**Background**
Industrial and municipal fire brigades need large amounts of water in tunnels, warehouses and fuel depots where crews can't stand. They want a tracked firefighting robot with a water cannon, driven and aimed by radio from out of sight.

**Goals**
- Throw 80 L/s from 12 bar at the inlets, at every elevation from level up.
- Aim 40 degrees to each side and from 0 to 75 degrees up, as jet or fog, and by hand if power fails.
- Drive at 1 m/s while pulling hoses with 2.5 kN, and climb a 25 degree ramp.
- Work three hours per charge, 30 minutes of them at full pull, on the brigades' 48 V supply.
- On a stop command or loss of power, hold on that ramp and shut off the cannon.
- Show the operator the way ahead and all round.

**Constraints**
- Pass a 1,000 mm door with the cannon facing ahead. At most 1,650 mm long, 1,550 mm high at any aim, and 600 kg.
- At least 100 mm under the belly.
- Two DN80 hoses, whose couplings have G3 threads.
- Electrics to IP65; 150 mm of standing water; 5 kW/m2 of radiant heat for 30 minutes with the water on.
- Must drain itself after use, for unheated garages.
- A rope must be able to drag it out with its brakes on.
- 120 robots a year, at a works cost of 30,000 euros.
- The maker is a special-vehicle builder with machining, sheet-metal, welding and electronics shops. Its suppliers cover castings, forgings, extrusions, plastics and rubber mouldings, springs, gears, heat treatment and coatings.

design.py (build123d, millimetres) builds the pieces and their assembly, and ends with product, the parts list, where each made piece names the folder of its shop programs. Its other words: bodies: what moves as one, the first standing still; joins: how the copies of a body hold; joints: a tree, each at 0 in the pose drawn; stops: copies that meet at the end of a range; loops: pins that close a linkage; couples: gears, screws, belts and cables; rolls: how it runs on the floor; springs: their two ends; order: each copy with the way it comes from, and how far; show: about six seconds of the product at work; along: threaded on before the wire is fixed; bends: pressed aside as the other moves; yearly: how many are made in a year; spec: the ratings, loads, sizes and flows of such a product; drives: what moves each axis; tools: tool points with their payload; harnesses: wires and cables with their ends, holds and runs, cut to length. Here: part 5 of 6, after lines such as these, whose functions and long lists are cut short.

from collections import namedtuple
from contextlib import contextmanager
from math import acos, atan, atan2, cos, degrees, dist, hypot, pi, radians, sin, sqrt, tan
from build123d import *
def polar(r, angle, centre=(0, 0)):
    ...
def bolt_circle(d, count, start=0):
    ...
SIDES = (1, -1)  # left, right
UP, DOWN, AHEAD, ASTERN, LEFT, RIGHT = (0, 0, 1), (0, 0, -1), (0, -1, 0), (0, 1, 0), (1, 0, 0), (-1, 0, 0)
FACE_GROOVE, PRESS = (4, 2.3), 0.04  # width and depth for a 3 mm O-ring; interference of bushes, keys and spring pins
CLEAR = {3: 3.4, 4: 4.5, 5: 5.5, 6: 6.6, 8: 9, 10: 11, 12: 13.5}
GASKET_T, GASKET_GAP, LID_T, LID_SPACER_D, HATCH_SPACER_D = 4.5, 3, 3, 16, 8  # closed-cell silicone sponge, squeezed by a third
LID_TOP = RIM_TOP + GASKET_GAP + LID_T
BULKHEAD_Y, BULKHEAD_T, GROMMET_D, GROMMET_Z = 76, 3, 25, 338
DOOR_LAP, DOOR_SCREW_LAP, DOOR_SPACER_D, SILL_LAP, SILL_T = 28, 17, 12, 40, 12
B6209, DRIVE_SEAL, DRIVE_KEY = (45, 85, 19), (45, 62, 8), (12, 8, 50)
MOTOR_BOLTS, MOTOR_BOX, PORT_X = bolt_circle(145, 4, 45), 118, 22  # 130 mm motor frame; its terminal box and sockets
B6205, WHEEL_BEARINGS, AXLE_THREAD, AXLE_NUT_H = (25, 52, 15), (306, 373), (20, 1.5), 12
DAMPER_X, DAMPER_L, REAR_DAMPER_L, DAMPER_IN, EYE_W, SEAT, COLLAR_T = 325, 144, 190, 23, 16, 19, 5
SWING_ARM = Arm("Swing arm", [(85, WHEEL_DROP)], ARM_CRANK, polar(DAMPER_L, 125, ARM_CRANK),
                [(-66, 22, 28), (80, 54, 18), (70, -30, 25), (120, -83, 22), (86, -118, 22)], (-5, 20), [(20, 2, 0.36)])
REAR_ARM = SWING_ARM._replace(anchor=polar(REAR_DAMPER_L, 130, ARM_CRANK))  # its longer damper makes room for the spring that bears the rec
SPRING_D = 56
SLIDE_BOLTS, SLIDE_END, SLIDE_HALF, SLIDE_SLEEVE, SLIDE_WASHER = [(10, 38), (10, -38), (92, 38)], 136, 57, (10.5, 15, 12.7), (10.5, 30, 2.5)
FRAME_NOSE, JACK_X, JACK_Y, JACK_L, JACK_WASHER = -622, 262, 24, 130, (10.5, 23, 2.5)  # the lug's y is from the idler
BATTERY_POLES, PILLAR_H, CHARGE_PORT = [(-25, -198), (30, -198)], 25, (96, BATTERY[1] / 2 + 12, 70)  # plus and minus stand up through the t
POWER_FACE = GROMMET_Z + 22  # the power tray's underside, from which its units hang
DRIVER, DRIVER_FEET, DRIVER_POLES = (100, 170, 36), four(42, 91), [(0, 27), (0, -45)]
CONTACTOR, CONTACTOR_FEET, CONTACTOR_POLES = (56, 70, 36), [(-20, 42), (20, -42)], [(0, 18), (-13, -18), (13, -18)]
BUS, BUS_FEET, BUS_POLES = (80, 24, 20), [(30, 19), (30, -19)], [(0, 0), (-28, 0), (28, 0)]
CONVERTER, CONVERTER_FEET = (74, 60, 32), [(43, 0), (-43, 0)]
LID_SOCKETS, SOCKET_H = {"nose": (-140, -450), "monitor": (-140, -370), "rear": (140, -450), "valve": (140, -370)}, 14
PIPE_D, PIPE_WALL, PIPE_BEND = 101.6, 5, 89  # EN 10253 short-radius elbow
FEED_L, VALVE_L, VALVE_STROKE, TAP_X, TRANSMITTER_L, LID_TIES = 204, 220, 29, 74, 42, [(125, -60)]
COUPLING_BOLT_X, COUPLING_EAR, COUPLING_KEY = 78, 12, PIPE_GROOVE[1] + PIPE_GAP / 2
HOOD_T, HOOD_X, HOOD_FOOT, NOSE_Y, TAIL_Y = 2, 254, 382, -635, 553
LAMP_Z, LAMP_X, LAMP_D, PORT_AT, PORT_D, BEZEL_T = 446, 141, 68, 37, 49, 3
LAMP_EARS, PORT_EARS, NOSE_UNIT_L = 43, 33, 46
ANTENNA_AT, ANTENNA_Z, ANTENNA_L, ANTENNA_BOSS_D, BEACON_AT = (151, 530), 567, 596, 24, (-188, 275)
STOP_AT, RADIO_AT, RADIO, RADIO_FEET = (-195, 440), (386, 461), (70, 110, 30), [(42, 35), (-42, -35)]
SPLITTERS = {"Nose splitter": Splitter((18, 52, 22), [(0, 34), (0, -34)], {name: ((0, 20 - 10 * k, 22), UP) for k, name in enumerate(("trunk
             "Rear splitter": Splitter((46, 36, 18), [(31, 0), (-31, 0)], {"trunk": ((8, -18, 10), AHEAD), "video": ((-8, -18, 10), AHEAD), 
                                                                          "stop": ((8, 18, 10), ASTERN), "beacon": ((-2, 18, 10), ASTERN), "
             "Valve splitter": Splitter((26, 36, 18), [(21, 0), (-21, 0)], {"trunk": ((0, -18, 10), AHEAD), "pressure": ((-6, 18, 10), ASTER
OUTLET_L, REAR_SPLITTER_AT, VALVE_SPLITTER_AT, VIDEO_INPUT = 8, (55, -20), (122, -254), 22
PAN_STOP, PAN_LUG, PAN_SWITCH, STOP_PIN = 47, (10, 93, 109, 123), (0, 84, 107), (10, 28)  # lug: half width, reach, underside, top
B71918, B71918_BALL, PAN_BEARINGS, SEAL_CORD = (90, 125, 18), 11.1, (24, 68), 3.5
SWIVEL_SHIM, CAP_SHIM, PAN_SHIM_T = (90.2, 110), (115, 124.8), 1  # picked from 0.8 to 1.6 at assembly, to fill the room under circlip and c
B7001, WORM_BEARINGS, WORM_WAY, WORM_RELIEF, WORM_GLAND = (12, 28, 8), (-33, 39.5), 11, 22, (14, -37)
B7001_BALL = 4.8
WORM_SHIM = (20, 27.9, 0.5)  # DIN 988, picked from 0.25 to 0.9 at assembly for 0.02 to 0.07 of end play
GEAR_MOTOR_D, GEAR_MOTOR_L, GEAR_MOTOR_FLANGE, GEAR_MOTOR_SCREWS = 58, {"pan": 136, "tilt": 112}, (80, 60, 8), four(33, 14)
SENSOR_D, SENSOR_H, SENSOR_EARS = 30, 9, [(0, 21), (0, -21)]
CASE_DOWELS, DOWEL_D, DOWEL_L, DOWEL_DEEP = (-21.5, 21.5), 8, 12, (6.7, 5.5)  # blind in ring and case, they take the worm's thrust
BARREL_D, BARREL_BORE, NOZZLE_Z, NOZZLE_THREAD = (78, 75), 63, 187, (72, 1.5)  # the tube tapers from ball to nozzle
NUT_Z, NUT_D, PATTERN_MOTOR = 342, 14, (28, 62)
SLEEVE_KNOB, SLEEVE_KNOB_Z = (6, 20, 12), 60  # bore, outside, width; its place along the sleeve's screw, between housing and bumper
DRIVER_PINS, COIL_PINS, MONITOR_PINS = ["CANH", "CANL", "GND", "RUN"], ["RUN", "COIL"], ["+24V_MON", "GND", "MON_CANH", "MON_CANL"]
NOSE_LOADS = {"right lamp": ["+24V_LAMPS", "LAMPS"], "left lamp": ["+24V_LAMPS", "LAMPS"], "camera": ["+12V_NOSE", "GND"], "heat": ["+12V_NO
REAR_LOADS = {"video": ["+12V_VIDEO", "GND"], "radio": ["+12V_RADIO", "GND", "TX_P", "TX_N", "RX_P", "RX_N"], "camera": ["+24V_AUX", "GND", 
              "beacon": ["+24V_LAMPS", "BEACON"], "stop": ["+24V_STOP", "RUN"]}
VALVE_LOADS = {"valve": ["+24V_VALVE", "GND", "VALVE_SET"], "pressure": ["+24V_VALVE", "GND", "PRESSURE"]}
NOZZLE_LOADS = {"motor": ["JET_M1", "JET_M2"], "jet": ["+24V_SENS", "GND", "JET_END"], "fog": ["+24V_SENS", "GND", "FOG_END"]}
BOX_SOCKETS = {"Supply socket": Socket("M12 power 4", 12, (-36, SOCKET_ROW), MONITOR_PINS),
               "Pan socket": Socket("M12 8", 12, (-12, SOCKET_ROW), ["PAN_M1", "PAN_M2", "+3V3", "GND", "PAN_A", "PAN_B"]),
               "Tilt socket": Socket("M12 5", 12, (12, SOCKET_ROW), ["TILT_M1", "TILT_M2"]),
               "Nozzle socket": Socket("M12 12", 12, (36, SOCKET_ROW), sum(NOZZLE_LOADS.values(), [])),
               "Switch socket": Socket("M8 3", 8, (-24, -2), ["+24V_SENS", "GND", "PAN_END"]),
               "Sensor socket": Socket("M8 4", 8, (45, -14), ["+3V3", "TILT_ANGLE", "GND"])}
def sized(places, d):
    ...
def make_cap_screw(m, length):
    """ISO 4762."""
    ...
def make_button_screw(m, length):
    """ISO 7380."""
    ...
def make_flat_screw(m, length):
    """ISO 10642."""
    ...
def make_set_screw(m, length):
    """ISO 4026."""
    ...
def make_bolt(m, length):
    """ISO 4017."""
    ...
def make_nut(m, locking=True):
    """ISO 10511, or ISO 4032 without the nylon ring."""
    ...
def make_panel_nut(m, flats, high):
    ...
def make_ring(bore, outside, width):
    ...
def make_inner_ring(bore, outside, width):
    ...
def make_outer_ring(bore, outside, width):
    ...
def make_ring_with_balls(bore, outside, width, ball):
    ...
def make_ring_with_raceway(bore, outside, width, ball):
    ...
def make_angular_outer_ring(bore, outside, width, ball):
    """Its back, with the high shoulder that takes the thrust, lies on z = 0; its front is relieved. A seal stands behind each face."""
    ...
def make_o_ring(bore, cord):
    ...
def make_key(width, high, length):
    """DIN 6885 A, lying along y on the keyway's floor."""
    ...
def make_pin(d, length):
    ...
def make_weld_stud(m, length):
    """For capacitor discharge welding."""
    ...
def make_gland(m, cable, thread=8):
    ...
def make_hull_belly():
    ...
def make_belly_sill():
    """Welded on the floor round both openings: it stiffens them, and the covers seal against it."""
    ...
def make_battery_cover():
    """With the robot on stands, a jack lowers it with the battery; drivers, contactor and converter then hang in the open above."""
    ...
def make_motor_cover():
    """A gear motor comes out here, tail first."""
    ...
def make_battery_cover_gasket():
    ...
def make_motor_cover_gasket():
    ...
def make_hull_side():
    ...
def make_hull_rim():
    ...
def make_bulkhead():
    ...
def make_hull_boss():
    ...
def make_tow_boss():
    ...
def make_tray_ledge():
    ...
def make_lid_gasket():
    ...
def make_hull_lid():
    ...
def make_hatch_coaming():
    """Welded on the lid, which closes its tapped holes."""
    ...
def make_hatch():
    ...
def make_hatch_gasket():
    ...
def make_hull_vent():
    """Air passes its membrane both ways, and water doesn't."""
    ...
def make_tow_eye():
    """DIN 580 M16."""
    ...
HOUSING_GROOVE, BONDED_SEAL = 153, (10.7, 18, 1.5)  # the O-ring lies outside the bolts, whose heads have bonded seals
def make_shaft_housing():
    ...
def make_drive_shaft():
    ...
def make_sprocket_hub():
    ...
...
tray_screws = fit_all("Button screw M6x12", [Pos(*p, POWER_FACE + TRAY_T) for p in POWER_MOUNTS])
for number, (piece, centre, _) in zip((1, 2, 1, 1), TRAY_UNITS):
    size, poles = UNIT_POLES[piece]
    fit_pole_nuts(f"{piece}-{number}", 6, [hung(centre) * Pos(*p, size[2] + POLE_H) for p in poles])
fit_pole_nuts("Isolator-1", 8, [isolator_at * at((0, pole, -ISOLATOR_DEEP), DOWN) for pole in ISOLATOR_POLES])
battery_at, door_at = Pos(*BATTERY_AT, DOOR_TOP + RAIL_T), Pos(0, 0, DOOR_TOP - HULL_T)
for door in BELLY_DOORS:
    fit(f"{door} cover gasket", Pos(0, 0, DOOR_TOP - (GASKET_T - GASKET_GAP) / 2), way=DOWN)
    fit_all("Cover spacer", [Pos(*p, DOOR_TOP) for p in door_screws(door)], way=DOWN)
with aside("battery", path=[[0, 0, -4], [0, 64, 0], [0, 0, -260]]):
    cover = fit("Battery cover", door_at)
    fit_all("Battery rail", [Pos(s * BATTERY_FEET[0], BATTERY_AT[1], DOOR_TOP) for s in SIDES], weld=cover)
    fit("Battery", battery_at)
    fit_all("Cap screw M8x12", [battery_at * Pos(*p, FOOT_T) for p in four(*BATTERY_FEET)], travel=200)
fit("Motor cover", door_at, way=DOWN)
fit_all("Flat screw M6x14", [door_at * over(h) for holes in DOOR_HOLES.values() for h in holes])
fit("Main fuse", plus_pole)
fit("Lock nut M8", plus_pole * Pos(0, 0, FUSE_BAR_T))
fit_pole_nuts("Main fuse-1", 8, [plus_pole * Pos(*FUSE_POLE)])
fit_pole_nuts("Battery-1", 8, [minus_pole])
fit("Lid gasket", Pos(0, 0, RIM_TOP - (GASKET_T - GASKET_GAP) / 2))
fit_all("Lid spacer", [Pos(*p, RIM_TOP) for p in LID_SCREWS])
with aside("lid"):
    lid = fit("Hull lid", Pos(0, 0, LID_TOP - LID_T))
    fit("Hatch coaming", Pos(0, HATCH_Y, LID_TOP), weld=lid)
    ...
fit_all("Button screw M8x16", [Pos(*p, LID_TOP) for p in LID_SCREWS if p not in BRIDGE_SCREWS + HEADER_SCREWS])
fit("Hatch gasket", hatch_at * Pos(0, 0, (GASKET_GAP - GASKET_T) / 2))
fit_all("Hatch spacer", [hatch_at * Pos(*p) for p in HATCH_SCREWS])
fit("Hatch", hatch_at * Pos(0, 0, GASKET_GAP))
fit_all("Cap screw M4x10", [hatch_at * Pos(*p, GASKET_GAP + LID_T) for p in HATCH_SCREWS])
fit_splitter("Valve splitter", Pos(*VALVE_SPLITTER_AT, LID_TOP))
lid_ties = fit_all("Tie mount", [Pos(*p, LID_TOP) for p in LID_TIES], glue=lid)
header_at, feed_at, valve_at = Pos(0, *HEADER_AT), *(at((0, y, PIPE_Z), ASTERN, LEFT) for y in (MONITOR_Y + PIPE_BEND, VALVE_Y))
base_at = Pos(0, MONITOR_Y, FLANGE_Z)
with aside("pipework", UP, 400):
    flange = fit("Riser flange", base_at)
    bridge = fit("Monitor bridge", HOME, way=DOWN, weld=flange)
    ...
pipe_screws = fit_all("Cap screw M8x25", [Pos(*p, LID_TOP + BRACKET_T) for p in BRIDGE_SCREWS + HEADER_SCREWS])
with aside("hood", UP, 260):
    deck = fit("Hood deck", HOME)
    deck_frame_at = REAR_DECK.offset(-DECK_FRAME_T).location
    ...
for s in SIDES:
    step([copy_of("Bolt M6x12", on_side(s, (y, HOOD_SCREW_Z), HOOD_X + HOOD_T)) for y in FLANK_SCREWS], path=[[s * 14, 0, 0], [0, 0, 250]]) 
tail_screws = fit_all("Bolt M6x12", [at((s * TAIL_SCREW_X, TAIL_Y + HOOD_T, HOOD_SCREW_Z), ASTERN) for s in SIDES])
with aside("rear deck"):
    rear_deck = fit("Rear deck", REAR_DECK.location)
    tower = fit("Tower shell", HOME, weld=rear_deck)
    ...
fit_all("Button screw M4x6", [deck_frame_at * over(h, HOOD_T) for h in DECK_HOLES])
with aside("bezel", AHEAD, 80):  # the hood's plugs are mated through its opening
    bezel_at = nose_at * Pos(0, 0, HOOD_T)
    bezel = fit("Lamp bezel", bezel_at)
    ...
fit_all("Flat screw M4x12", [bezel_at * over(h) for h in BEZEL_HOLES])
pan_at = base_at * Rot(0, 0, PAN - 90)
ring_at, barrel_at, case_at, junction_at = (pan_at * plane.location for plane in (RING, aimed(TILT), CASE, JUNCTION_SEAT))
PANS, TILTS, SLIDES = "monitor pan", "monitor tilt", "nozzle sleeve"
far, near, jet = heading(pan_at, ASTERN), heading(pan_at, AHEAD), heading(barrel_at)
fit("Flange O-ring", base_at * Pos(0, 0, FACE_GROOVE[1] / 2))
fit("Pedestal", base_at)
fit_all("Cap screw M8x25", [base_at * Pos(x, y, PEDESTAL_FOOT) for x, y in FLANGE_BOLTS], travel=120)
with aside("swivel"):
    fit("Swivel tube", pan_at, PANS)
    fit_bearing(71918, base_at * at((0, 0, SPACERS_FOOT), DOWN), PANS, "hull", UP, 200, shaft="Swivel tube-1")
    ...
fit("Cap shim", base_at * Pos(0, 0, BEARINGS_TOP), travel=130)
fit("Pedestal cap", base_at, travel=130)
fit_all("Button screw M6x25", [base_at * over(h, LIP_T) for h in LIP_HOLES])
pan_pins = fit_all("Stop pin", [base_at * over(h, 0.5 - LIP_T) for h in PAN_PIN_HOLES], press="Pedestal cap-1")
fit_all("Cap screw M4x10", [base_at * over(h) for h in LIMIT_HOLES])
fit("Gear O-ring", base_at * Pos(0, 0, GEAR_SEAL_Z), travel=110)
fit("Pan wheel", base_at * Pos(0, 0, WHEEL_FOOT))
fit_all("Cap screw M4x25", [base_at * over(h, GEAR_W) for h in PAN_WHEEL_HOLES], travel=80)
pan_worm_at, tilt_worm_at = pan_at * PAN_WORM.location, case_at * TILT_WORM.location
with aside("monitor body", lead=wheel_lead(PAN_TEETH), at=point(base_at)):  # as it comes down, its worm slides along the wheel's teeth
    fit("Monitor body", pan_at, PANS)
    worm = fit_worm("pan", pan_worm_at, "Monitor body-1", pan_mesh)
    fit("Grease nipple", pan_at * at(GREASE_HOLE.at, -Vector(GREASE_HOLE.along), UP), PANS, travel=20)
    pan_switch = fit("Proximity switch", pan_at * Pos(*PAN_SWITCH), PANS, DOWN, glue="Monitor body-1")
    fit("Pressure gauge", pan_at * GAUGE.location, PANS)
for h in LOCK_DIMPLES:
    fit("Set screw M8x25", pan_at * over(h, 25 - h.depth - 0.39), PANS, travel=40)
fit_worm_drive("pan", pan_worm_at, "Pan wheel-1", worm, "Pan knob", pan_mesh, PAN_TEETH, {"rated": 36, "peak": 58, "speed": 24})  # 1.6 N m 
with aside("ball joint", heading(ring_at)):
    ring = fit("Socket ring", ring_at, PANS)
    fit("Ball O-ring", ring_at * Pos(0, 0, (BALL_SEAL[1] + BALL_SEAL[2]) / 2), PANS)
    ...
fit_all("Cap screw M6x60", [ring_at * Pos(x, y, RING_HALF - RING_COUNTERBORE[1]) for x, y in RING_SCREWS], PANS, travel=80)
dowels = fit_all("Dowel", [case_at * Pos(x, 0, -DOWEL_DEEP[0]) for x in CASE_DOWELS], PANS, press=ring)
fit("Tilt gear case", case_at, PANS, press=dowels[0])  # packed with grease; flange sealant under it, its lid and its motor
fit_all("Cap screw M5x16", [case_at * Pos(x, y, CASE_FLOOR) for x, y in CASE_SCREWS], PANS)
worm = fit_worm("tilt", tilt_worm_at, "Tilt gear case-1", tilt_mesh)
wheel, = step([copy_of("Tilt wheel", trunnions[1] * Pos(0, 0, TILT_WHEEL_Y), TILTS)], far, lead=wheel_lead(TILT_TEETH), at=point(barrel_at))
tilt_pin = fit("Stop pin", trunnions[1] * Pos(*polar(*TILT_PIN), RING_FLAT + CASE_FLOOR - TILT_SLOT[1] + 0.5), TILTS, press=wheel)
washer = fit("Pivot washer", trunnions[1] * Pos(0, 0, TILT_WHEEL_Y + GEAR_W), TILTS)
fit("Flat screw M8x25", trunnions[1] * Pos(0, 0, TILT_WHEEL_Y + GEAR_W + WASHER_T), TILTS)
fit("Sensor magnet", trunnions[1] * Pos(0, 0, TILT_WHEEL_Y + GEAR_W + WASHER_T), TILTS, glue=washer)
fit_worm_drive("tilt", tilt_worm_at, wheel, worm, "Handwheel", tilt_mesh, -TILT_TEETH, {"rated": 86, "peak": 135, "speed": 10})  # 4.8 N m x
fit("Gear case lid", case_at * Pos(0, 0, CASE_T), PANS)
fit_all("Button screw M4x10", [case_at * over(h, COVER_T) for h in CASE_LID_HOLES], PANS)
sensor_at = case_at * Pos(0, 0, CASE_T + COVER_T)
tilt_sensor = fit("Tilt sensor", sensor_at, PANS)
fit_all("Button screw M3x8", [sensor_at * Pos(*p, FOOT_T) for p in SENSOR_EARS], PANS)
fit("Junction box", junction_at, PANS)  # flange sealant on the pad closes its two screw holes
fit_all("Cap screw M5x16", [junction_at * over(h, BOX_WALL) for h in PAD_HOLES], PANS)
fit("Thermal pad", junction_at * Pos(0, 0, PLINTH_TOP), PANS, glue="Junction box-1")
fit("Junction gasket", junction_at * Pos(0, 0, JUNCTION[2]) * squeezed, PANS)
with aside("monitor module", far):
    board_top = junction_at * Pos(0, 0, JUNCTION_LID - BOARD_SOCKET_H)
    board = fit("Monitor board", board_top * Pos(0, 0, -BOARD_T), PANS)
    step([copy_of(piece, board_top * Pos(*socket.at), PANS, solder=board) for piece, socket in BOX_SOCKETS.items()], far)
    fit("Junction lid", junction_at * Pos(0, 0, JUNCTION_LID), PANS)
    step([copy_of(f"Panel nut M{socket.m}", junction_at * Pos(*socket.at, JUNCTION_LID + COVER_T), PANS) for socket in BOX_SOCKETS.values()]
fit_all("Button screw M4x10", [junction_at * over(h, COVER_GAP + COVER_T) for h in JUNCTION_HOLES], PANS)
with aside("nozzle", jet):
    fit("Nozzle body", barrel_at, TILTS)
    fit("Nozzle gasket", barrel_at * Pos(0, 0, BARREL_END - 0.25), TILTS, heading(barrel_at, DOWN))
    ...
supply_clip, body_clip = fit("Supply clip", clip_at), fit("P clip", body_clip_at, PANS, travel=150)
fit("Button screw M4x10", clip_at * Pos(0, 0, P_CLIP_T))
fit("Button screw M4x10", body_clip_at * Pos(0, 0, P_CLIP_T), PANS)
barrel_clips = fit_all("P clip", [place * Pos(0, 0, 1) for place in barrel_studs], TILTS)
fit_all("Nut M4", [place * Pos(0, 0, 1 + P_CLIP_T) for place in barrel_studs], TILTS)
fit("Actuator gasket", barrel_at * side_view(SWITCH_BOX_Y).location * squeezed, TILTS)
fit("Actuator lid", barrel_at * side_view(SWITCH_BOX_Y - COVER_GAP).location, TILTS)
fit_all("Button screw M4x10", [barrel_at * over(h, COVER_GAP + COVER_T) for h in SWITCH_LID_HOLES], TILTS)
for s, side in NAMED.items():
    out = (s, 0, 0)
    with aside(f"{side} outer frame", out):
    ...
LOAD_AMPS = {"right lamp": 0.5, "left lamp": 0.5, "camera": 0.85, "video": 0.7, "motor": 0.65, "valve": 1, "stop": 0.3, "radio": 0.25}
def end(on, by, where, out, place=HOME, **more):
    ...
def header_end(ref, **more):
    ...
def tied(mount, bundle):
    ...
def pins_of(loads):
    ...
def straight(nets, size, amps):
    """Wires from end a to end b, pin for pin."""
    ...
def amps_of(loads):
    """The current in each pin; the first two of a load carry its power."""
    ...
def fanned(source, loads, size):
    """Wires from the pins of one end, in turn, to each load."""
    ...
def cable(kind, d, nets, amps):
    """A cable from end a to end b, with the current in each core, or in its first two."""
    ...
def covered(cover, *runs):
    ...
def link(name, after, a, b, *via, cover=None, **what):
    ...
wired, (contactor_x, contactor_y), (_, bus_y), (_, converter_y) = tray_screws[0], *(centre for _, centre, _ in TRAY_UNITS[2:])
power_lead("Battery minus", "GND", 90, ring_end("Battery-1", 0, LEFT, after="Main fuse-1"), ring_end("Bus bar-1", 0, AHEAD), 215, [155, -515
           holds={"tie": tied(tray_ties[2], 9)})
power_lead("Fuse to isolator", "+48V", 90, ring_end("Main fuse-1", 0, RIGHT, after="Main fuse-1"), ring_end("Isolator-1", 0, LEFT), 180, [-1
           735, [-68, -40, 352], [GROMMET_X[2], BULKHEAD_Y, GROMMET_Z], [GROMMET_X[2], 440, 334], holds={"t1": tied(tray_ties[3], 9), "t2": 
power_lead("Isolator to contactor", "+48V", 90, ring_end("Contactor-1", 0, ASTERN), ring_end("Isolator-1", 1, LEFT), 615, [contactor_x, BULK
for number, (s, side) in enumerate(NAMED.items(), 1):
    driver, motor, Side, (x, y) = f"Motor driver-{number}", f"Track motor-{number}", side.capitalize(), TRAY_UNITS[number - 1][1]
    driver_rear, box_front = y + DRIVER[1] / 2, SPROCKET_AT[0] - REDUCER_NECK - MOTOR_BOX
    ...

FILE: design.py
link("Charge lead", wired, end("Battery-1", "XT60", CHARGE_PORT, ASTERN, battery_at, row=LEFT, fitted_in_place=True), end("Charge socket-1", "lead", (0, 0, -26), DOWN, charge_at, row=LEFT, pitch=8),
     900, [0, 10, 200], [0, 40, 260], [CHARGE_PORT[0], 45, 315], [CHARGE_PORT[0], BULKHEAD_Y, GROMMET_Z], [90, 300, 345],  # long enough to be unplugged once the battery is down
     wires=straight(["+CHARGE", "GND"], "2.5 mm2 silicone", 20))

HARNESSES.append({"name": "Converter feed", "after": wired,
                  "ends": {"in": end("Converter-1", "lead", (20, converter_y + CONVERTER[1] / 2, POWER_FACE - 10), ASTERN, row=RIGHT, pitch=5),
                           "tap": end("Contactor-1", "spade 6.3", (contactor_x - 5, contactor_y - CONTACTOR[1] / 2, POWER_FACE - 10), AHEAD),
                           "bus": end("Bus bar-1", "spade 6.3", (5, bus_y - BUS[1] / 2, POWER_FACE - 10), AHEAD)},
                  "runs": [["in", 135, "tap"], ["in", 56, "bus"]],
                  "wires": [["+48V", "in.1", "tap.1", "AWG16 red", 4], ["GND", "in.2", "bus.1", "AWG16 black", 4]]})
link("Board supply", wired, header_end("J1", out=ASTERN), end("Converter-1", "lead", (0, converter_y - CONVERTER[1] / 2, POWER_FACE - 10), AHEAD, row=LEFT, pitch=5), 120, wires=straight(["+24V", "GND"], "AWG16", 8.5))
link("Contactor coil", wired, header_end("J4"), end("Contactor-1", "lead", (contactor_x + 17, contactor_y - CONTACTOR[1] / 2, POWER_FACE - 8), AHEAD, row=LEFT, pitch=4),
     145, "tie", 166, holds={"tie": tied(power_ties[0], 3.2)}, wires=straight(COIL_PINS, "AWG22", 0.25))
for (name, centre), ref, nets, size, amps, length in zip(LID_SOCKETS.items(), ("J5", "J6", "J7", "J8"), (pins_of(NOSE_LOADS), MONITOR_PINS, pins_of(REAR_LOADS), pins_of(VALVE_LOADS)),
                                                         ("AWG24", "AWG20", "AWG24", "AWG24"), (0.5, 4.7, 0.85, 1), (140, 145, 140, 145)):
    link(f"{name.capitalize()} socket tail", wired, header_end(ref), end(f"{name.capitalize()} socket-1", "lead", (*centre, LID_TOP - 10), DOWN, pins={
        str(k): [*polar(1.25 * sqrt(k), 137.5 * k, centre), LID_TOP - 10] for k in range(1, len(nets) + 1)}), length, wires=straight(nets, size, amps))

# Under the hood, which is open to water: each plug and outlet seals on one round jacket; screens end on the plugs' shells
def outlet_end(splitter, name, by="mould", **more):
    root, way = SPLITTERS[splitter].outlets[name]
    return end(f"{splitter}-1", by, Vector(root) + Vector(way) * OUTLET_L, way, PLACES[splitter][0], **more)


def coax(kind):
    return [{"kind": kind, "d": 2.5, "from": "a", "to": "b"}]


hooded, mouths = "Rear splitter-1", {name: (*centre, LID_TOP + SOCKET_H) for name, centre in LID_SOCKETS.items()}
link("Nose", "Nose splitter-1", end("Nose socket-1", "M12 12", mouths["nose"], UP), outlet_end("Nose splitter", "trunk"),  # the bezel comes 250 mm off before it is unplugged
     450, [-110, -430, 510], [-20, -385, 490], [60, -440, 475], [20, -530, 475], cables=cable("9x0.14 silicone cable", 5.6, pins_of(NOSE_LOADS), amps_of(NOSE_LOADS)))
for name, unit, (_, x, _, _), drop, length in zip(("left lamp", "right lamp", "camera", "heat"), ("Headlamp-1", "Headlamp-2", "Nose camera-1", "Heat sensor-1"), NOSE_UNITS, (0, 0, 10, 0), (225, 225, 130, 130)):
    link(f"Nose {name}", "Nose splitter-1", outlet_end("Nose splitter", name), end(unit, f"M8 {len(NOSE_LOADS[name]) + 1}", (x, LAMP_Z - drop, -NOSE_UNIT_L), DOWN, bezel_at), length,
         cables=cable(f"{len(NOSE_LOADS[name])}x0.25 silicone cable", 4, NOSE_LOADS[name], 0.5 if "lamp" in name else 0.2))
link("Valve", "Valve splitter-1", end("Valve socket-1", "M12 8", mouths["valve"], UP), outlet_end("Valve splitter", "trunk"), 330, [150, -410, 520], [180, -435, 460], [160, -370, 420], [130, -320, 415],
     cables=cable("6x0.25 screened silicone cable", 5.8, pins_of(VALVE_LOADS), amps_of(VALVE_LOADS)))
link("Valve pilot", pipe_screws[0], outlet_end("Valve splitter", "valve"), end(valve[0], "M12 4", VALVE_SOCKET, DOWN, valve_at), 168, "tie", 220, holds={"tie": tied(lid_ties[0], 4.5)},
     cables=cable("3x0.25 screened silicone cable", 4.5, VALVE_LOADS["valve"], LOAD_AMPS["valve"]))
link("Pressure", pipe_screws[0], outlet_end("Valve splitter", "pressure"), end("Pressure transmitter-1", "M12 4", (0, 0, TRANSMITTER_L), UP, PLACES["Pressure transmitter"][0], exit=ASTERN), 190, [100, -140, 450],
     cables=cable("3x0.25 screened silicone cable", 4.5, VALVE_LOADS["pressure"], 0.02))
radio_front, radio_rear = (RADIO_AT[0] + k * (RADIO[1] / 2 + 10) for k in (-1, 1))
link("Rear", hooded, end("Rear socket-1", "M12 17", mouths["rear"], UP, after=tail_screws[0]), outlet_end("Rear splitter", "trunk"), 240, "t1", 155, "t2", 290,
     holds={f"t{k}": tied(mount, 7.5) for k, mount in enumerate(flank_ties[1][:2], 1)}, cables=cable("8x2x0.14 screened silicone cable", 7.5, pins_of(REAR_LOADS), amps_of(REAR_LOADS)))
link("Video supply", hooded, outlet_end("Rear splitter", "video"), end("Video transmitter-1", "M12 4", (HOOD_X - 16, radio_front, RADIO_AT[1]), AHEAD), 285, "tie", 145,
     holds={"tie": tied(flank_ties[1][2], 4)}, cables=cable("2x0.25 silicone cable", 4, REAR_LOADS["video"], LOAD_AMPS["video"]))
right_loads = {"radio": ("3x2x0.14 screened silicone cable", 5.4), "beacon": ("2x0.25 silicone cable", 4), "stop": ("2x0.25 silicone cable", 4)}
HARNESSES.append({"name": "Rear branches", "after": hooded,
                  "ends": {**{f"to {name}": outlet_end("Rear splitter", name) for name in right_loads},
                           "radio": end("Data radio-1", "M12 8", (16 - HOOD_X, radio_front, RADIO_AT[1]), AHEAD),
                           "beacon": end("Beacon-1", "M12 4", (0, 0, -12), DOWN, beacon_at), "stop": end("Stop contacts-1", "lead", (0, 0, -47), DOWN, stop_at)},
                  "holds": {"tie": tied(flank_ties[-1][0], 9.5)},
                  "runs": [["to radio", 375, "tie"], ["to stop", 365, "tie"], ["to beacon", 355, "tie"], ["tie", 168, "radio"], ["tie", 200, [-210, 235, 480], "beacon"], ["tie", 405, [-200, 320, 470], "stop"]],
                  "cables": [{**cable(*size, REAR_LOADS[name], LOAD_AMPS.get(name, 0.1))[0], "from": f"to {name}", "to": name} for name, size in right_loads.items()]})
# The mast camera's two leads let the rear deck come 200 mm off before they are unplugged
link("Mast camera", camera_screws[0], end("Camera base-1", "lead", (-4, 0, -12), DOWN, camera_at), outlet_end("Rear splitter", "camera", "M12 4"),
     370, [-4, 180, 620], "tie", 330, [-35, 80, 575], [-120, 80, 550], [-140, 25, 550], [-80, -3, 575], holds={"tie": tied(deck_tie, 5.4)},
     cables=cable("2x2x0.25 screened silicone cable", 5.4, REAR_LOADS["camera"], LOAD_AMPS["camera"]))
video_inputs = [end("Video transmitter-1", "BNC", (HOOD_X - 16, radio_front, RADIO_AT[1] + s * VIDEO_INPUT), AHEAD, keyed="a coloured boot; either input takes either camera") for s in SIDES]
link("Mast video", camera_screws[0], end("Camera base-1", "lead", (5, 0, -12), DOWN, camera_at), video_inputs[0], 820, [10, 184, 590], [110, 150, 540], [170, 90, 480], [215, 200, 483], cables=coax("RG179 75 ohm PTFE coax"))
link("Nose video", hooded, end("Nose camera-1", "BNC", (-PORT_AT, LAMP_Z + 7, -NOSE_UNIT_L), DOWN, bezel_at), video_inputs[1], 560, [-20, -480, 450], [90, -520, 500], [210, -570, 455], "t1", 315, "t2", 315, "t3", 118,
     holds={f"t{k}": tied(mount, 2.5) for k, mount in enumerate(flank_ties[1][3:], 1)}, cables=coax("RG179 75 ohm PTFE coax"))
for number, (s, radio) in enumerate(zip(SIDES, ("Video transmitter-1", "Data radio-1")), 1):
    link(f"{NAMED[s].capitalize()} aerial", hooded, end(radio, "SMA", (s * (HOOD_X - 16), radio_rear, RADIO_AT[1]), ASTERN),
         end(f"Antenna-{number}", "SMA", (s * ANTENNA_AT[0], ANTENNA_AT[1], ANTENNA_Z - 22), DOWN), 150, [s * 195, 515, 478], cables=coax("RG316 coax"))


# On the monitor, nearest the fire: silicone cables (200 C) in glass-fibre sleeve, held by screwed stainless clips; the points are in the frame of the fixed base, of the body that pans or of the barrel
FIRE_SLEEVE = "black glass-fibre sleeve"


def box_plug(piece, way=ASTERN, **more):
    socket = BOX_SOCKETS[piece]
    return end(f"{piece}-1", socket.kind, (*socket.at, JUNCTION_LID + 16), UP, junction_at, exit=heading(junction_at, way), **more)


def led(place, *points):
    return [point(place, p) for p in points]


def clipped(clip):
    piece, number = clip.split("-")
    place = PLACES[piece][int(number) - 1]
    return {"by": clip, "at": point(place, clip_eye(piece)), "along": heading(place, ASTERN), "after": clip}


def box_lead(name, piece, way, unit, kind, d, amps, *via, **what):
    link(name, barrel_clips[0], box_plug(piece, way), unit, *via, cover=FIRE_SLEEVE, cables=cable(f"{kind} silicone robot cable", d, BOX_SOCKETS[piece].nets, amps), **what)


HARNESSES.append({"name": "Monitor supply", "after": hooded,
                  "ends": {"a": end("Monitor socket-1", "M12 power 4", mouths["monitor"], UP, after=tail_screws[0]), "b": box_plug("Supply socket", fitted_in_place=True, after=barrel_clips[0])},
                  "holds": {"gland": {"by": "Deck gland-1", "at": point(gland_at, (0, 0, 6)), "along": heading(gland_at)}, "clip": clipped(supply_clip)},
                  "runs": [["a", 220, [-72, -312, 535], "gland"],
                           *covered(FIRE_SLEEVE, ["gland", 226, *led(base_at, (-66, -104, 42), (-84, -45, 45), (-86, 15, 52)), "clip", 410, *led(base_at, (-25, 155, 60), (80, 180, 35), (140, 155, 80)), "b"])],
                  "cables": cable("2x2x0.5 screened silicone robot cable", 6.8, MONITOR_PINS, 4.7)})
box_lead("Pan motor cable", "Pan socket", ASTERN, end("Pan motor-1", "lead", LEAD_AT, LEFT, pan_worm_at), "6x0.25", 5.6, 2,
         255, *led(pan_at, (-5, 125, 128), (45, 68, 148)), "clip", 190, *led(pan_at, (84, -28, 195), (84, -48, 222)), holds={"clip": clipped(body_clip)})
box_lead("Pan switch cable", "Switch socket", ASTERN, end(pan_switch, "lead", (0, 0, 30), UP, pan_at * Pos(*PAN_SWITCH)), "3x0.14", 3, 0.02, 185, *led(pan_at, (-35, 115, 135), (-14, 98, 170)))
box_lead("Tilt motor cable", "Tilt socket", ASTERN, end("Tilt motor-1", "lead", LEAD_AT, LEFT, tilt_worm_at), "2x0.5", 5, 2, 135, *led(pan_at, (-5, 125, 150)))
box_lead("Tilt sensor cable", "Sensor socket", LEFT, end(tilt_sensor, "lead", (-SENSOR_D / 2, 0, SENSOR_H / 2), RIGHT, sensor_at), "3x0.14 screened", 3.5, 0.02, 120)


def inline_plug(out, mates):
    return {"by": "JST PH 2", "at": point(barrel_at, (-48, -84, 322)), "out": heading(barrel_at, out), "row": near, "body": TILTS, "mates": mates, "fitted_in_place": True}


link("Pattern motor lead", barrel_clips[0], end("Pattern motor-1", "lead", (-PATTERN_MOTOR[0] / 2, *LEAD_WAY.at[1:]), RIGHT, barrel_at, row=near, pitch=2),
     inline_plug(DOWN, "Nozzle cable.motor"), 45, wires=straight(NOZZLE_LOADS["motor"], "AWG26", LOAD_AMPS["motor"]))
box_gland_at = barrel_at * over(BOX_GLAND)
HARNESSES.append({"name": "Nozzle cable", "after": barrel_clips[0],
                  "ends": {"a": box_plug("Nozzle socket", fitted_in_place=True),
                           "b": {"by": "strip", "at": point(box_gland_at, (0, 0, -18)), "along": jet, "body": TILTS},
                           "motor": inline_plug(UP, "Pattern motor lead.b"),
                           **{name: end(switch, "lead", (-NUT_D / 2 - 31, *h.at[1:]), RIGHT, barrel_at, row=jet, pitch=1.5) for name, switch, h in zip(("fog", "jet"), switches, SWITCH_HOLES)}},
                  "holds": {"t1": clipped(barrel_clips[0]), "t2": clipped(barrel_clips[1]), "gland": {"by": "Box gland-1", "at": point(box_gland_at, (0, 0, 5)), "along": jet}},
                  "runs": [*covered(FIRE_SLEEVE, ["a", 460, *led(pan_at, (50, 165, 150), (130, 135, 160), (165, 55, 205), (172, 0, 260)), "t1", 25.2, "t2",
                                                  205, *led(barrel_at, (22, -48, 188), (-30, -70, 205), (-66, -82, 235)), "gland"]),
                           ["gland", 23.1, "b"], ["b", 68, *led(barrel_at, (-68, -90, 325), (-58, -90, 338)), "motor"], ["b", 65, "fog"], ["b", 90, "jet"]],
                  "cables": cable("8x0.14 silicone robot cable", 4.9, pins_of(NOZZLE_LOADS), amps_of(NOZZLE_LOADS)), "wires": fanned("b", NOZZLE_LOADS, "0.14 mm2 flex")})

if __name__ == "__main__":
    assembly = Compound(children=[
        *placed("Cap screw M3x6", make_cap_screw(3, 6)),  # Cap screw M3x6
        *placed("Cap screw M4x10", make_cap_screw(4, 10)),  # Cap screw M4x10
        *placed("Cap screw M4x25", make_cap_screw(4, 25)),  # Cap screw M4x25
        *placed("Cap screw M5x16", make_cap_screw(5, 16)),  # Cap screw M5x16
        *placed("Cap screw M5x55", make_cap_screw(5, 55)),  # Cap screw M5x55
        *placed("Cap screw M6x16", make_cap_screw(6, 16)),  # Cap screw M6x16
        *placed("Cap screw M6x60", make_cap_screw(6, 60)),  # Cap screw M6x60
        *placed("Cap screw M8x12", make_cap_screw(8, 12)),  # Cap screw M8x12
        *placed("Cap screw M8x25", make_cap_screw(8, 25)),  # Cap screw M8x25
        *placed("Cap screw M8x60", make_cap_screw(8, 60)),  # Cap screw M8x60
        *placed("Cap screw M10x35", make_cap_screw(10, 35)),  # Cap screw M10x35
        *placed("Bolt M6x12", make_bolt(6, 12)),  # Bolt M6x12
        *placed("Bolt M10x25", make_bolt(10, 25)),  # Bolt M10x25
        *placed("Bolt M10x130", make_bolt(10, JACK_L)),  # Bolt M10x130
        *placed("Button screw M3x8", make_button_screw(3, 8)),  # Button screw M3x8
        *placed("Button screw M4x6", make_button_screw(4, 6)),  # Button screw M4x6
        *placed("Button screw M4x10", make_button_screw(4, 10)),  # Button screw M4x10
        *placed("Button screw M6x12", make_button_screw(6, 12)),  # Button screw M6x12
        *placed("Button screw M6x25", make_button_screw(6, 25)),  # Button screw M6x25
        *placed("Button screw M8x16", make_button_screw(8, 16)),  # Button screw M8x16
        *placed("Flat screw M4x16", make_flat_screw(4, 16)),  # Flat screw M4x16
        *placed("Flat screw M4x12", make_flat_screw(4, 12)),  # Flat screw M4x12
        *placed("Flat screw M6x14", make_flat_screw(6, 14)),  # Flat screw M6x14
        *placed("Flat screw M8x25", make_flat_screw(8, 25)),  # Flat screw M8x25
        *placed("Set screw M8x12", make_set_screw(8, 12)),  # Set screw M8x12
        *placed("Set screw M8x25", make_set_screw(8, 25)),  # Set screw M8x25
        *placed("Bolt M12x25", make_bolt(12, 25)),  # Bolt M12x25
        *placed("Slide sleeve", make_ring(*SLIDE_SLEEVE)),  # Slide sleeve
        *placed("Spring washer M10", make_ring(*JACK_WASHER)),  # Spring washer M10
        *placed("Wide washer M10", make_ring(*SLIDE_WASHER)),  # Wide washer M10
        *placed("Nut M10", make_nut(10, locking=False)),  # Nut M10
        *placed("Nut M4", make_nut(4, locking=False)),  # Nut M4
        *placed("Lock nut M4", make_nut(4)),  # Lock nut M4
        *placed("Lock nut M6", make_nut(6)),  # Lock nut M6
        *placed("Lock nut M8", make_nut(8)),  # Lock nut M8
        *placed("Lock nut M12", make_nut(12)),  # Lock nut M12
        *placed("Axle nut", make_panel_nut(AXLE_THREAD[0], 30, AXLE_NUT_H)),  # Axle nut
        *placed("Weld stud M4", make_weld_stud(4, 12)),  # Weld stud M4
        *placed("Barrel stud", make_weld_stud(4, 8)),  # Barrel stud
        *placed("Weld nut M4", make_panel_nut(4, 9, 3.5)),  # Weld nut M4
        *placed("Hull belly", make_hull_belly()),  # Hull belly
        *placed("Belly sill", make_belly_sill()),  # Belly sill
        *placed("Battery cover", make_battery_cover()),  # Battery cover
        *placed("Motor cover", make_motor_cover()),  # Motor cover
        *placed("Battery cover gasket", make_battery_cover_gasket()),  # Battery cover gasket
        *placed("Motor cover gasket", make_motor_cover_gasket()),  # Motor cover gasket
        *placed("Hull side", make_hull_side()),  # Hull side
        *placed("Hull rim", make_hull_rim()),  # Hull rim
        *placed("Bulkhead", make_bulkhead()),  # Bulkhead
        *placed("Hull boss", make_hull_boss()),  # Hull boss
        *placed("Tow boss", make_tow_boss()),  # Tow boss
        *placed("Tray ledge", make_tray_ledge()),  # Tray ledge
        *placed("Lid gasket", make_lid_gasket()),  # Lid gasket
        *placed("Hull lid", make_hull_lid()),  # Hull lid
        *placed("Hatch coaming", make_hatch_coaming()),  # Hatch coaming
        *placed("Hatch", make_hatch()),  # Hatch
        *placed("Hatch gasket", make_hatch_gasket()),  # Hatch gasket
        *placed("Lid spacer", make_ring(CLEAR[8], LID_SPACER_D, GASKET_GAP)),  # Lid spacer
        *placed("Cover spacer", make_ring(CLEAR[6], DOOR_SPACER_D, GASKET_GAP)),  # Cover spacer
        *placed("Hatch spacer", make_ring(CLEAR[4], HATCH_SPACER_D, GASKET_GAP)),  # Hatch spacer
        *placed("Shaft housing", make_shaft_housing()),  # Shaft housing
        *placed("Drive shaft", make_drive_shaft()),  # Drive shaft
        *placed("Sprocket hub", make_sprocket_hub()),  # Sprocket hub
        *placed("Sprocket", make_sprocket()),  # Sprocket
        *placed("Sprocket disc", make_sprocket_disc()),  # Sprocket disc
        *placed("End washer", make_end_washer()),  # End washer
        *placed("Tow eye", make_tow_eye()),  # Tow eye

        *placed("Shaft seal", make_shaft_seal()),  # Shaft seal
        *placed("Housing O-ring", make_o_ring(150, 3)),  # Housing O-ring
        *placed("Bonded seal", make_ring(*BONDED_SEAL)),  # Bonded seal
        *placed("Drive key", make_key(*DRIVE_KEY)),  # Drive key
        *placed("Bearing 6209 inner", make_inner_ring(*B6209)),  # Bearing 6209 inner
        *placed("Bearing 6209 outer", make_outer_ring(*B6209)),  # Bearing 6209 outer
        *placed("Reducer case", make_reducer_case()),  # Reducer case
        *placed("Reducer output", make_reducer_output()),  # Reducer output
        *placed("Reducer input", make_reducer_input()),  # Reducer input
        *placed("Track motor", make_track_motor()),  # Track motor
        *placed("Track motor rotor", make_track_motor_rotor()),  # Track motor rotor
        *placed("Track", make_track()),  # Track
        *placed("Road wheel", make_road_wheel()),  # Road wheel
        *placed("Idler", make_idler()),  # Idler
        *placed("Wheel cap", make_wheel_cap()),  # Wheel cap
        *placed("Bearing spacer", make_bearing_spacer()),  # Bearing spacer
        *placed("Wheel axle", make_wheel_axle()),  # Wheel axle
        *placed("Roller axle", make_roller_axle()),  # Roller axle
        *placed("Idler axle", make_idler_axle()),  # Idler axle
        *placed("Pivot pin", make_pivot_pin()),  # Pivot pin
        *placed("Frame stay", make_frame_stay()),  # Frame stay
        *placed("Crank post", make_crank_post()),  # Crank post
        *placed("Anchor post", make_anchor_post()),  # Anchor post
        *placed("Arm stop", make_arm_stop()),  # Arm stop
        *placed("Side plate post", make_side_plate_post()),  # Side plate post
        *placed("Pivot washer", make_pivot_washer()),  # Pivot washer
        *placed("Arm hub", make_arm_hub()),  # Arm hub
        *placed("Swing arm", make_swing_arm()),  # Swing arm
        *placed("Rocker", make_rocker()),  # Rocker
        *placed("Inner frame", make_inner_frame()),  # Inner frame
        *placed("Outer frame", make_outer_frame()),  # Outer frame
        *placed("Idler slide", make_idler_slide()),  # Idler slide
        *placed("Jack lug", make_jack_lug()),  # Jack lug
        *placed("Jack plate", make_jack_plate()),  # Jack plate
        *placed("Left side plate", make_left_side_plate()),  # Left side plate
        *placed("Right side plate", make_right_side_plate()),  # Right side plate
        *placed("Coil spring", make_coil_spring()),  # Coil spring
        *placed("Rear spring", make_rear_spring()),  # Rear spring
        *placed("Front spring", make_front_spring()),  # Front spring
        *placed("Damper tube", make_damper_tube(SWING_ARM)),  # Damper tube
        *placed("Rear damper tube", make_damper_tube(REAR_ARM)),  # Rear damper tube
        *placed("Spring collar", make_ring(27, SPRING_D, COLLAR_T)),  # Spring collar
        *placed("Damper rod", make_damper_rod(SWING_ARM)),  # Damper rod
        *placed("Rear damper rod", make_damper_rod(REAR_ARM)),  # Rear damper rod
        *placed("Pivot bush", make_pivot_bush()),  # Pivot bush
        *placed("Grease nipple", make_grease_nipple()),  # Grease nipple
        *placed("Pivot nipple", make_pivot_nipple()),  # Pivot nipple
        *placed("Shoulder screw", make_shoulder_screw()),  # Shoulder screw
        *placed("Bearing 6205 inner", make_inner_ring(*B6205)),  # Bearing 6205 inner
        *placed("Bearing 6205 outer", make_outer_ring(*B6205)),  # Bearing 6205 outer
        *placed("Electronics tray", make_electronics_tray()),  # Electronics tray
        *placed("Power tray", make_power_tray()),  # Power tray
        *placed("Battery rail", make_battery_rail()),  # Battery rail
        *placed("Controller board", make_controller_board()),  # Controller board
        *placed("Battery", make_battery()),  # Battery
        *placed("Motor driver", make_unit(DRIVER, DRIVER_FEET, DRIVER_POLES, [(-PORT_X, 1, POWER_FACE - GROMMET_Z, 12), (0, -1, 18, 12)])),  # Motor driver
        *placed("Main fuse", make_main_fuse()),  # Main fuse
        *placed("Contactor", make_unit(CONTACTOR, CONTACTOR_FEET, CONTACTOR_POLES)),  # Contactor
        *placed("Bus bar", make_unit(BUS, BUS_FEET, BUS_POLES)),  # Bus bar
        *placed("Converter", make_unit(CONVERTER, CONVERTER_FEET)),  # Converter
        *placed("Rubber mount", make_rubber_mount()),  # Rubber mount
        *placed("Standoff", make_standoff()),  # Standoff
        *placed("Grommet", make_grommet()),  # Grommet
        *placed("Isolator", make_isolator()),  # Isolator
        *placed("Isolator key", make_isolator_key()),  # Isolator key
        *placed("Charge socket", make_turned_unit(-26, (30, 0), (42, 4), (36, 20))),  # Charge socket
        *placed("Nose socket", make_turned_unit(-10, (16, 0), (20, 4), (12, SOCKET_H))),  # Nose socket
        *placed("Rear socket", make_turned_unit(-10, (16, 0), (20, 4), (12, SOCKET_H))),  # Rear socket
        *placed("Valve socket", make_turned_unit(-10, (16, 0), (20, 4), (12, SOCKET_H))),  # Valve socket
        *placed("Monitor socket", make_turned_unit(-10, (16, 0), (20, 4), (12, SOCKET_H))),  # Monitor socket
        *placed("Hull vent", make_hull_vent()),  # Hull vent
        *placed("Panel nut M16", make_panel_nut(16, 20, 4)),  # Panel nut M16
        *placed("Panel nut M22", make_panel_nut(22, 27, 5)),  # Panel nut M22
        *placed("Panel nut M30", make_panel_nut(30, 36, 5)),  # Panel nut M30
        *placed("Panel nut M12", make_panel_nut(12, 15, 3)),  # Panel nut M12
        *placed("Panel nut M8", make_panel_nut(8, 11, 3)),  # Panel nut M8
        *placed("Riser flange", make_riser_flange()),  # Riser flange
        *placed("Monitor bridge", make_monitor_bridge()),  # Monitor bridge
        *placed("Feed pipe", make_feed_pipe()),  # Feed pipe
        *placed("Header pipe", make_header_pipe()),  # Header pipe
        *placed("Drain pipe", make_drain_pipe()),  # Drain pipe
        *placed("Front spray pipe", make_front_spray_pipe()),  # Front spray pipe
        *placed("Rear spray pipe", make_rear_spray_pipe()),  # Rear spray pipe
        *placed("Header", make_header()),  # Header
        *placed("Header bracket", make_header_bracket()),  # Header bracket
        *placed("Port boss", make_port_boss()),  # Port boss
        *placed("Inlet nipple", make_inlet_nipple()),  # Inlet nipple
        *placed("Weld elbow", make_weld_elbow()),  # Weld elbow
        *placed("Hose coupling", make_hose_coupling()),  # Hose coupling
        *placed("Water valve", make_water_valve()),  # Water valve
        *placed("Valve disc", make_valve_disc()),  # Valve disc
        *placed("Coupling half", make_coupling_half()),  # Coupling half
        *placed("Coupling gasket", make_ring(PIPE_D - 0.8, 120, 2 * COUPLING_KEY)),  # Coupling gasket
        *placed("Pressure transmitter", make_pressure_transmitter()),  # Pressure transmitter
        *placed("Sprinkler", make_sprinkler()),  # Sprinkler
        *placed("Drain valve", make_drain_valve()),  # Drain valve
        *placed("Hood deck", make_hood_deck()),  # Hood deck
        *placed("Rear deck", make_rear_deck()),  # Rear deck
        *placed("Deck frame", make_deck_frame()),  # Deck frame
        *placed("Left flank", make_left_flank()),  # Left flank
        *placed("Right flank", make_right_flank()),  # Right flank
        *placed("Left shoulder", make_left_shoulder()),  # Left shoulder
        *placed("Right shoulder", make_right_shoulder()),  # Right shoulder
        *placed("Nose panel", make_nose_panel()),  # Nose panel
        *placed("Lamp bezel", make_lamp_bezel()),  # Lamp bezel
        *placed("Tail panel", make_tail_panel()),  # Tail panel
        *placed("Tower shell", make_tower_shell()),  # Tower shell
        *placed("Tower back", make_tower_back()),  # Tower back
        *placed("Tower cap", make_tower_cap()),  # Tower cap
        *placed("Antenna boss", make_antenna_boss()),  # Antenna boss
        *placed("Antenna", make_antenna()),  # Antenna
        *placed("Headlamp", make_nose_unit(LAMP_D, LAMP_EARS, sized(bolt_circle(36, 4, 20), 24))),  # Headlamp
        *placed("Nose camera", make_nose_unit(PORT_D, PORT_EARS, [(0, 0, 32)])),  # Nose camera
        *placed("Heat sensor", make_nose_unit(PORT_D, PORT_EARS, [])),  # Heat sensor
        *placed("Video transmitter", make_unit(RADIO, RADIO_FEET, sockets=[(0, -1, 16, 12), (0, 1, 16, 6), (VIDEO_INPUT, -1, 16, 10), (-VIDEO_INPUT, -1, 16, 10)])),  # Video transmitter
        *placed("Data radio", make_unit(RADIO, RADIO_FEET, sockets=[(0, -1, 16, 12), (0, 1, 16, 6)])),  # Data radio
        *placed("Beacon", make_beacon()),  # Beacon
        *placed("Stop button", make_turned_unit(-20, (22, 0), (29.5, 11), (20, 20), (40, 33), (40, 28, 39))),  # Stop button
        *placed("Stop contacts", make_stop_contacts()),  # Stop contacts
        *placed("Deck gland", make_gland(16, 7)),  # Deck gland
        *placed("Tie mount", make_tie_mount()),  # Tie mount
        *placed("Nose splitter", make_splitter("Nose splitter")),  # Nose splitter
        *placed("Rear splitter", make_splitter("Rear splitter")),  # Rear splitter
        *placed("Valve splitter", make_splitter("Valve splitter")),  # Valve splitter
        *placed("P clip", make_p_clip("P clip")),  # P clip
        *placed("Supply clip", make_p_clip("Supply clip")),  # Supply clip
        *placed("Camera base", make_camera_base()),  # Camera base
        *placed("Camera yoke", make_camera_yoke()),  # Camera yoke
        *placed("Camera ball", make_camera_ball()),  # Camera ball
        *placed("Camera lens", make_pin(40, 2)),  # Camera lens
        *placed("Camera lamp", make_pin(10, 2)),  # Camera lamp
        *placed("Pedestal", make_pedestal()),  # Pedestal
        *placed("Pedestal cap", make_pedestal_cap()),  # Pedestal cap
        *placed("Pan spacer", make_pan_spacer()),  # Pan spacer
        *placed("Pan inner spacer", make_pan_inner_spacer()),  # Pan inner spacer
        *placed("Swivel tube", make_swivel_tube()),  # Swivel tube
        *placed("Pan wheel", make_pan_wheel()),  # Pan wheel
        *placed("Tilt wheel", make_tilt_wheel()),  # Tilt wheel
        *placed("Worm", make_worm()),  # Worm
        *placed("Pan knob", make_pan_knob()),  # Pan knob
        *placed("Handwheel", make_handwheel()),  # Handwheel
        *placed("Monitor body", make_monitor_body()),  # Monitor body
        *placed("Socket ring", make_socket_ring()),  # Socket ring
        *placed("Barrel", make_barrel()),  # Barrel
        *placed("Idle trunnion", make_idle_trunnion()),  # Idle trunnion
        *placed("Drive trunnion", make_drive_trunnion()),  # Drive trunnion
        *placed("Tilt gear case", make_tilt_gear_case()),  # Tilt gear case
        *placed("Gear case lid", make_gear_case_lid()),  # Gear case lid
        *placed("Junction box", make_junction_box()),  # Junction box
        *placed("Thermal pad", make_thermal_pad()),  # Thermal pad
        *placed("Junction gasket", make_junction_gasket()),  # Junction gasket
        *placed("Actuator gasket", make_actuator_gasket()),  # Actuator gasket
        *placed("Junction lid", make_junction_lid()),  # Junction lid
        *placed("Monitor board", make_monitor_board()),  # Monitor board
        *placed("Nozzle body", make_nozzle_body()),  # Nozzle body
        *placed("Baffle", make_baffle()),  # Baffle
        *placed("Pattern sleeve", make_pattern_sleeve()),  # Pattern sleeve
        *placed("Nozzle bumper", make_nozzle_bumper()),  # Nozzle bumper
        *placed("Drive nut", make_drive_nut()),  # Drive nut
        *placed("Actuator housing", make_actuator_housing()),  # Actuator housing
        *placed("Actuator lid", make_actuator_lid()),  # Actuator lid
        *placed("Actuator end cap", make_actuator_end_cap()),  # Actuator end cap
        *placed("Bearing 71918 inner", make_ring_with_balls(*B71918, B71918_BALL)),  # Bearing 71918 inner
        *placed("Bearing 71918 outer", make_angular_outer_ring(*B71918, B71918_BALL)),  # Bearing 71918 outer
        *placed("Swivel shim", make_ring(*SWIVEL_SHIM, PAN_SHIM_T)),  # Swivel shim
        *placed("Cap shim", make_ring(*CAP_SHIM, PAN_SHIM_T)),  # Cap shim
        *placed("Bearing 7001 inner", make_ring_with_balls(*B7001, B7001_BALL)),  # Bearing 7001 inner
        *placed("Bearing 7001 outer", make_ring_with_raceway(*B7001, B7001_BALL)),  # Bearing 7001 outer
        *placed("Worm shim", make_ring(*WORM_SHIM)),  # Worm shim
        *placed("Circlip", make_circlip()),  # Circlip
        *placed("Flange O-ring", make_o_ring(110, 3)),  # Flange O-ring
        *placed("Nozzle gasket", make_ring(64, NOZZLE_THREAD[0] + 0.5, 2.5)),  # Nozzle gasket
        *placed("Motor O-ring", make_o_ring(18, 2)),  # Motor O-ring
        *placed("Worm O-ring", make_o_ring(10, 2.5)),  # Worm O-ring
        *placed("Swivel O-ring", make_o_ring(84, SEAL_CORD)),  # Swivel O-ring
        *placed("Body O-ring", make_o_ring(78, SEAL_CORD)),  # Body O-ring
        *placed("Gear O-ring", make_o_ring(115, SEAL_CORD)),  # Gear O-ring
        *placed("Sleeve O-ring", make_o_ring(93.5, SEAL_CORD)),  # Sleeve O-ring
        *placed("Ring O-ring", make_o_ring(120, 3)),  # Ring O-ring
        *placed("Ball O-ring", make_o_ring(119.5, 4)),  # Ball O-ring
        *placed("Trunnion bush", make_ring(TRUNNION_D, TRUNNION_BUSH[1] + PRESS, TRUNNION_BUSH[2])),  # Trunnion bush
        *placed("Trunnion pin", make_trunnion_pin()),  # Trunnion pin
        *placed("Knob pin", make_pin(3 + PRESS, 16)),  # Knob pin
        *placed("Dowel", make_pin(DOWEL_D + 0.015, DOWEL_L)),  # Dowel
        *placed("Stop pin", make_pin(STOP_PIN[0] + 0.015, STOP_PIN[1])),  # Stop pin
        *placed("Pan motor", make_gear_motor(GEAR_MOTOR_L["pan"])),  # Pan motor
        *placed("Pan motor shaft", make_gear_motor_shaft()),  # Pan motor shaft
        *placed("Tilt motor", make_gear_motor(GEAR_MOTOR_L["tilt"])),  # Tilt motor
        *placed("Tilt motor shaft", make_gear_motor_shaft()),  # Tilt motor shaft
        *placed("Pattern motor", make_pattern_motor()),  # Pattern motor
        *placed("Pattern screw", make_turned_unit(-15, (8, SLEEVE_KNOB_Z), (SLEEVE_KNOB[0] - 0.03, SLEEVE_KNOB_Z + SLEEVE_KNOB[2]))),  # Pattern screw
        *placed("Sleeve knob", make_ring(*SLEEVE_KNOB)),  # Sleeve knob
        *placed("Proximity switch", make_pin(8, 30)),  # Proximity switch
        *placed("Tilt sensor", make_tilt_sensor()),  # Tilt sensor
        *placed("Sensor magnet", make_ring(19, 28, 5)),  # Sensor magnet
        *placed("Pressure gauge", make_pressure_gauge()),  # Pressure gauge
        *placed("Supply socket", make_board_socket(12)),  # Supply socket
        *placed("Pan socket", make_board_socket(12)),  # Pan socket
        *placed("Tilt socket", make_board_socket(12)),  # Tilt socket
        *placed("Nozzle socket", make_board_socket(12)),  # Nozzle socket
        *placed("Switch socket", make_board_socket(8)),  # Switch socket
        *placed("Sensor socket", make_board_socket(8)),  # Sensor socket
        *placed("Box gland", make_gland(12, 5, 6)),  # Box gland
    ])

RED, BLACK, CHARCOAL, WHITE, ANODISED, BRIGHT = "#dc1f26 paint", "#1c1c1e paint", "#28282a paint", "#e4e8f0 paint", "#1e1e21 anodised", "stainless steel"
TRACK_MOTOR_NAME = "brushless motor 48 V 2000 W 3000 rpm 6.4 N m, 130 frame, with spring brake of 10 N m and Hall encoder"
REDUCER_NAME = "right-angle planetary reducer 32:1, 400 N m, hollow shaft 40"
DAMPER_NAME = "coil-over oil damper with eyes, 149 long, stroke 28"
REAR_DAMPER_NAME = "coil-over oil damper with eyes, 195 long, stroke 28"
PAN_BEARING_NAME = "stainless angular contact ball bearing S71918 AC-2RS 90 x 125 x 18, 25 deg, universally matched"
PAN_MOTOR_NAME = "planetary gear motor 58 mm, 24 V 48 W, 230 rpm, 1.6 N m, encoder, sealed"
TILT_MOTOR_NAME = "planetary gear motor 58 mm, 24 V 48 W, 75 rpm, 4.8 N m, sealed"
PATTERN_MOTOR_NAME = "gear motor 28 mm, 24 V 15 W, 290 rpm, 0.4 N m, with sealed shaft and M8 lead screw, its end turned to 6 mm"
VALVE_NAME = "axial pressure reducing valve PN16, grooved ends 101.6, two-stage anti-cavitation cage, spring-closed servo cylinder with proportional pilot 0 to 12 bar, 24 V 24 W, PWM input, side drain port M12 x 1.5 from its lowest point, IP67"
CAMERA_NAME = "pan-tilt zoom camera 24 V 20 W with infrared lamps, stepper motors and slip ring, IP67"
ISOLATOR_NAME = "battery isolator switch 60 V 200 A with bayonet key, IP67"
STOP_NAME = "sealed emergency stop switch, M22, mushroom head 40, 1 NC 24 V 3 A, IP67"

product = {
    "name": "Tracked firefighting robot",
    "yearly": 120,
    "pieces": {
        "Cap screw M3x6": bought("ISO4762 M3x6 A2", BRIGHT),
        "Cap screw M4x10": bought("ISO4762 M4x10 A2", BRIGHT),
        "Cap screw M4x25": bought("ISO4762 M4x25 A2", BRIGHT),
        "Cap screw M5x16": bought("ISO4762 M5x16 A2", BRIGHT),
        "Cap screw M5x55": bought("ISO4762 M5x55 A2", "blackened steel"),
        "Cap screw M6x16": bought("ISO4762 M6x16 A2", BRIGHT),
        "Cap screw M6x60": bought("ISO4762 M6x60 A2", BRIGHT),
        "Cap screw M8x12": bought("ISO4762 M8x12 A2", BRIGHT),
        "Cap screw M8x25": bought("ISO4762 M8x25 A2", BRIGHT),
        "Cap screw M8x60": bought("ISO4762 M8x60 A2", BRIGHT),
        "Cap screw M10x35": bought("ISO4762 M10x35 A2", BRIGHT),
        "Bolt M6x12": bought("ISO4017 M6x12 A2", BRIGHT),
        "Bolt M10x25": bought("ISO4017 M10x25"),
        "Bolt M10x130": bought("ISO4017 M10x130 A2", BRIGHT),
        "Button screw M3x8": bought("ISO7380 M3x8 A2", BRIGHT),
        "Button screw M4x6": bought("ISO7380 M4x6 A2", RED),
        "Button screw M4x10": bought("ISO7380 M4x10 A2", BRIGHT),
        "Button screw M6x12": bought("ISO7380 M6x12 A2", BRIGHT),
        "Button screw M6x25": bought("ISO7380 M6x25 A2", BRIGHT),
        "Button screw M8x16": bought("ISO7380 M8x16 A2", BRIGHT),
        "Flat screw M4x16": bought("ISO10642 M4x16 A2", BRIGHT),
        "Flat screw M4x12": bought("ISO10642 M4x12 A2", RED),
        "Flat screw M6x14": bought("ISO10642 M6x14 A2", BRIGHT),
        "Flat screw M8x25": bought("ISO10642 M8x25 A2", BRIGHT),
        "Set screw M8x12": bought("ISO4026 M8x12 A2", BRIGHT),
        "Set screw M8x25": bought("ISO4026 M8x25 A2", BRIGHT),
        "Bolt M12x25": bought("ISO4017 M12x25"),
        "Slide sleeve": bought("spacer sleeve 10.5 x 15 x 12.7, stainless", BRIGHT, 9, "stainless steel 304"),
        "Spring washer M10": bought("conical spring washer DIN6796 M10, 10.5 x 23 x 2.5, stainless", BRIGHT, 6.5, "stainless spring steel 301"),
        "Wide washer M10": bought("wide washer ISO7093 M10, 10.5 x 30 x 2.5", "zinc steel", 12, "steel C45"),
        "Nut M10": bought("ISO4032 M10 stainless", BRIGHT),
        "Nut M4": bought("ISO4032 M4 stainless", BRIGHT),
        "Lock nut M4": bought("ISO10511 M4 stainless", BRIGHT),
        "Lock nut M6": bought("ISO7040 M6 stainless", BRIGHT),
        "Lock nut M8": bought("ISO7040 M8 stainless", BRIGHT),
        "Lock nut M12": bought("ISO7040 M12 stainless", BRIGHT),
        "Axle nut": bought("thin self-locking shaft nut M20 x 1.5, 30 across flats, 12 high", "zinc steel", 44, "mild steel S235", thread(*AXLE_THREAD, 0, AXLE_NUT_H, False)),
        "Weld stud M4": bought("weld stud M4 x 12, small flange 5, steel 4.8, copper plated", "copper plated steel", 1.1, "mild steel S235", thread(4, 0.7, 1.5, 12)),
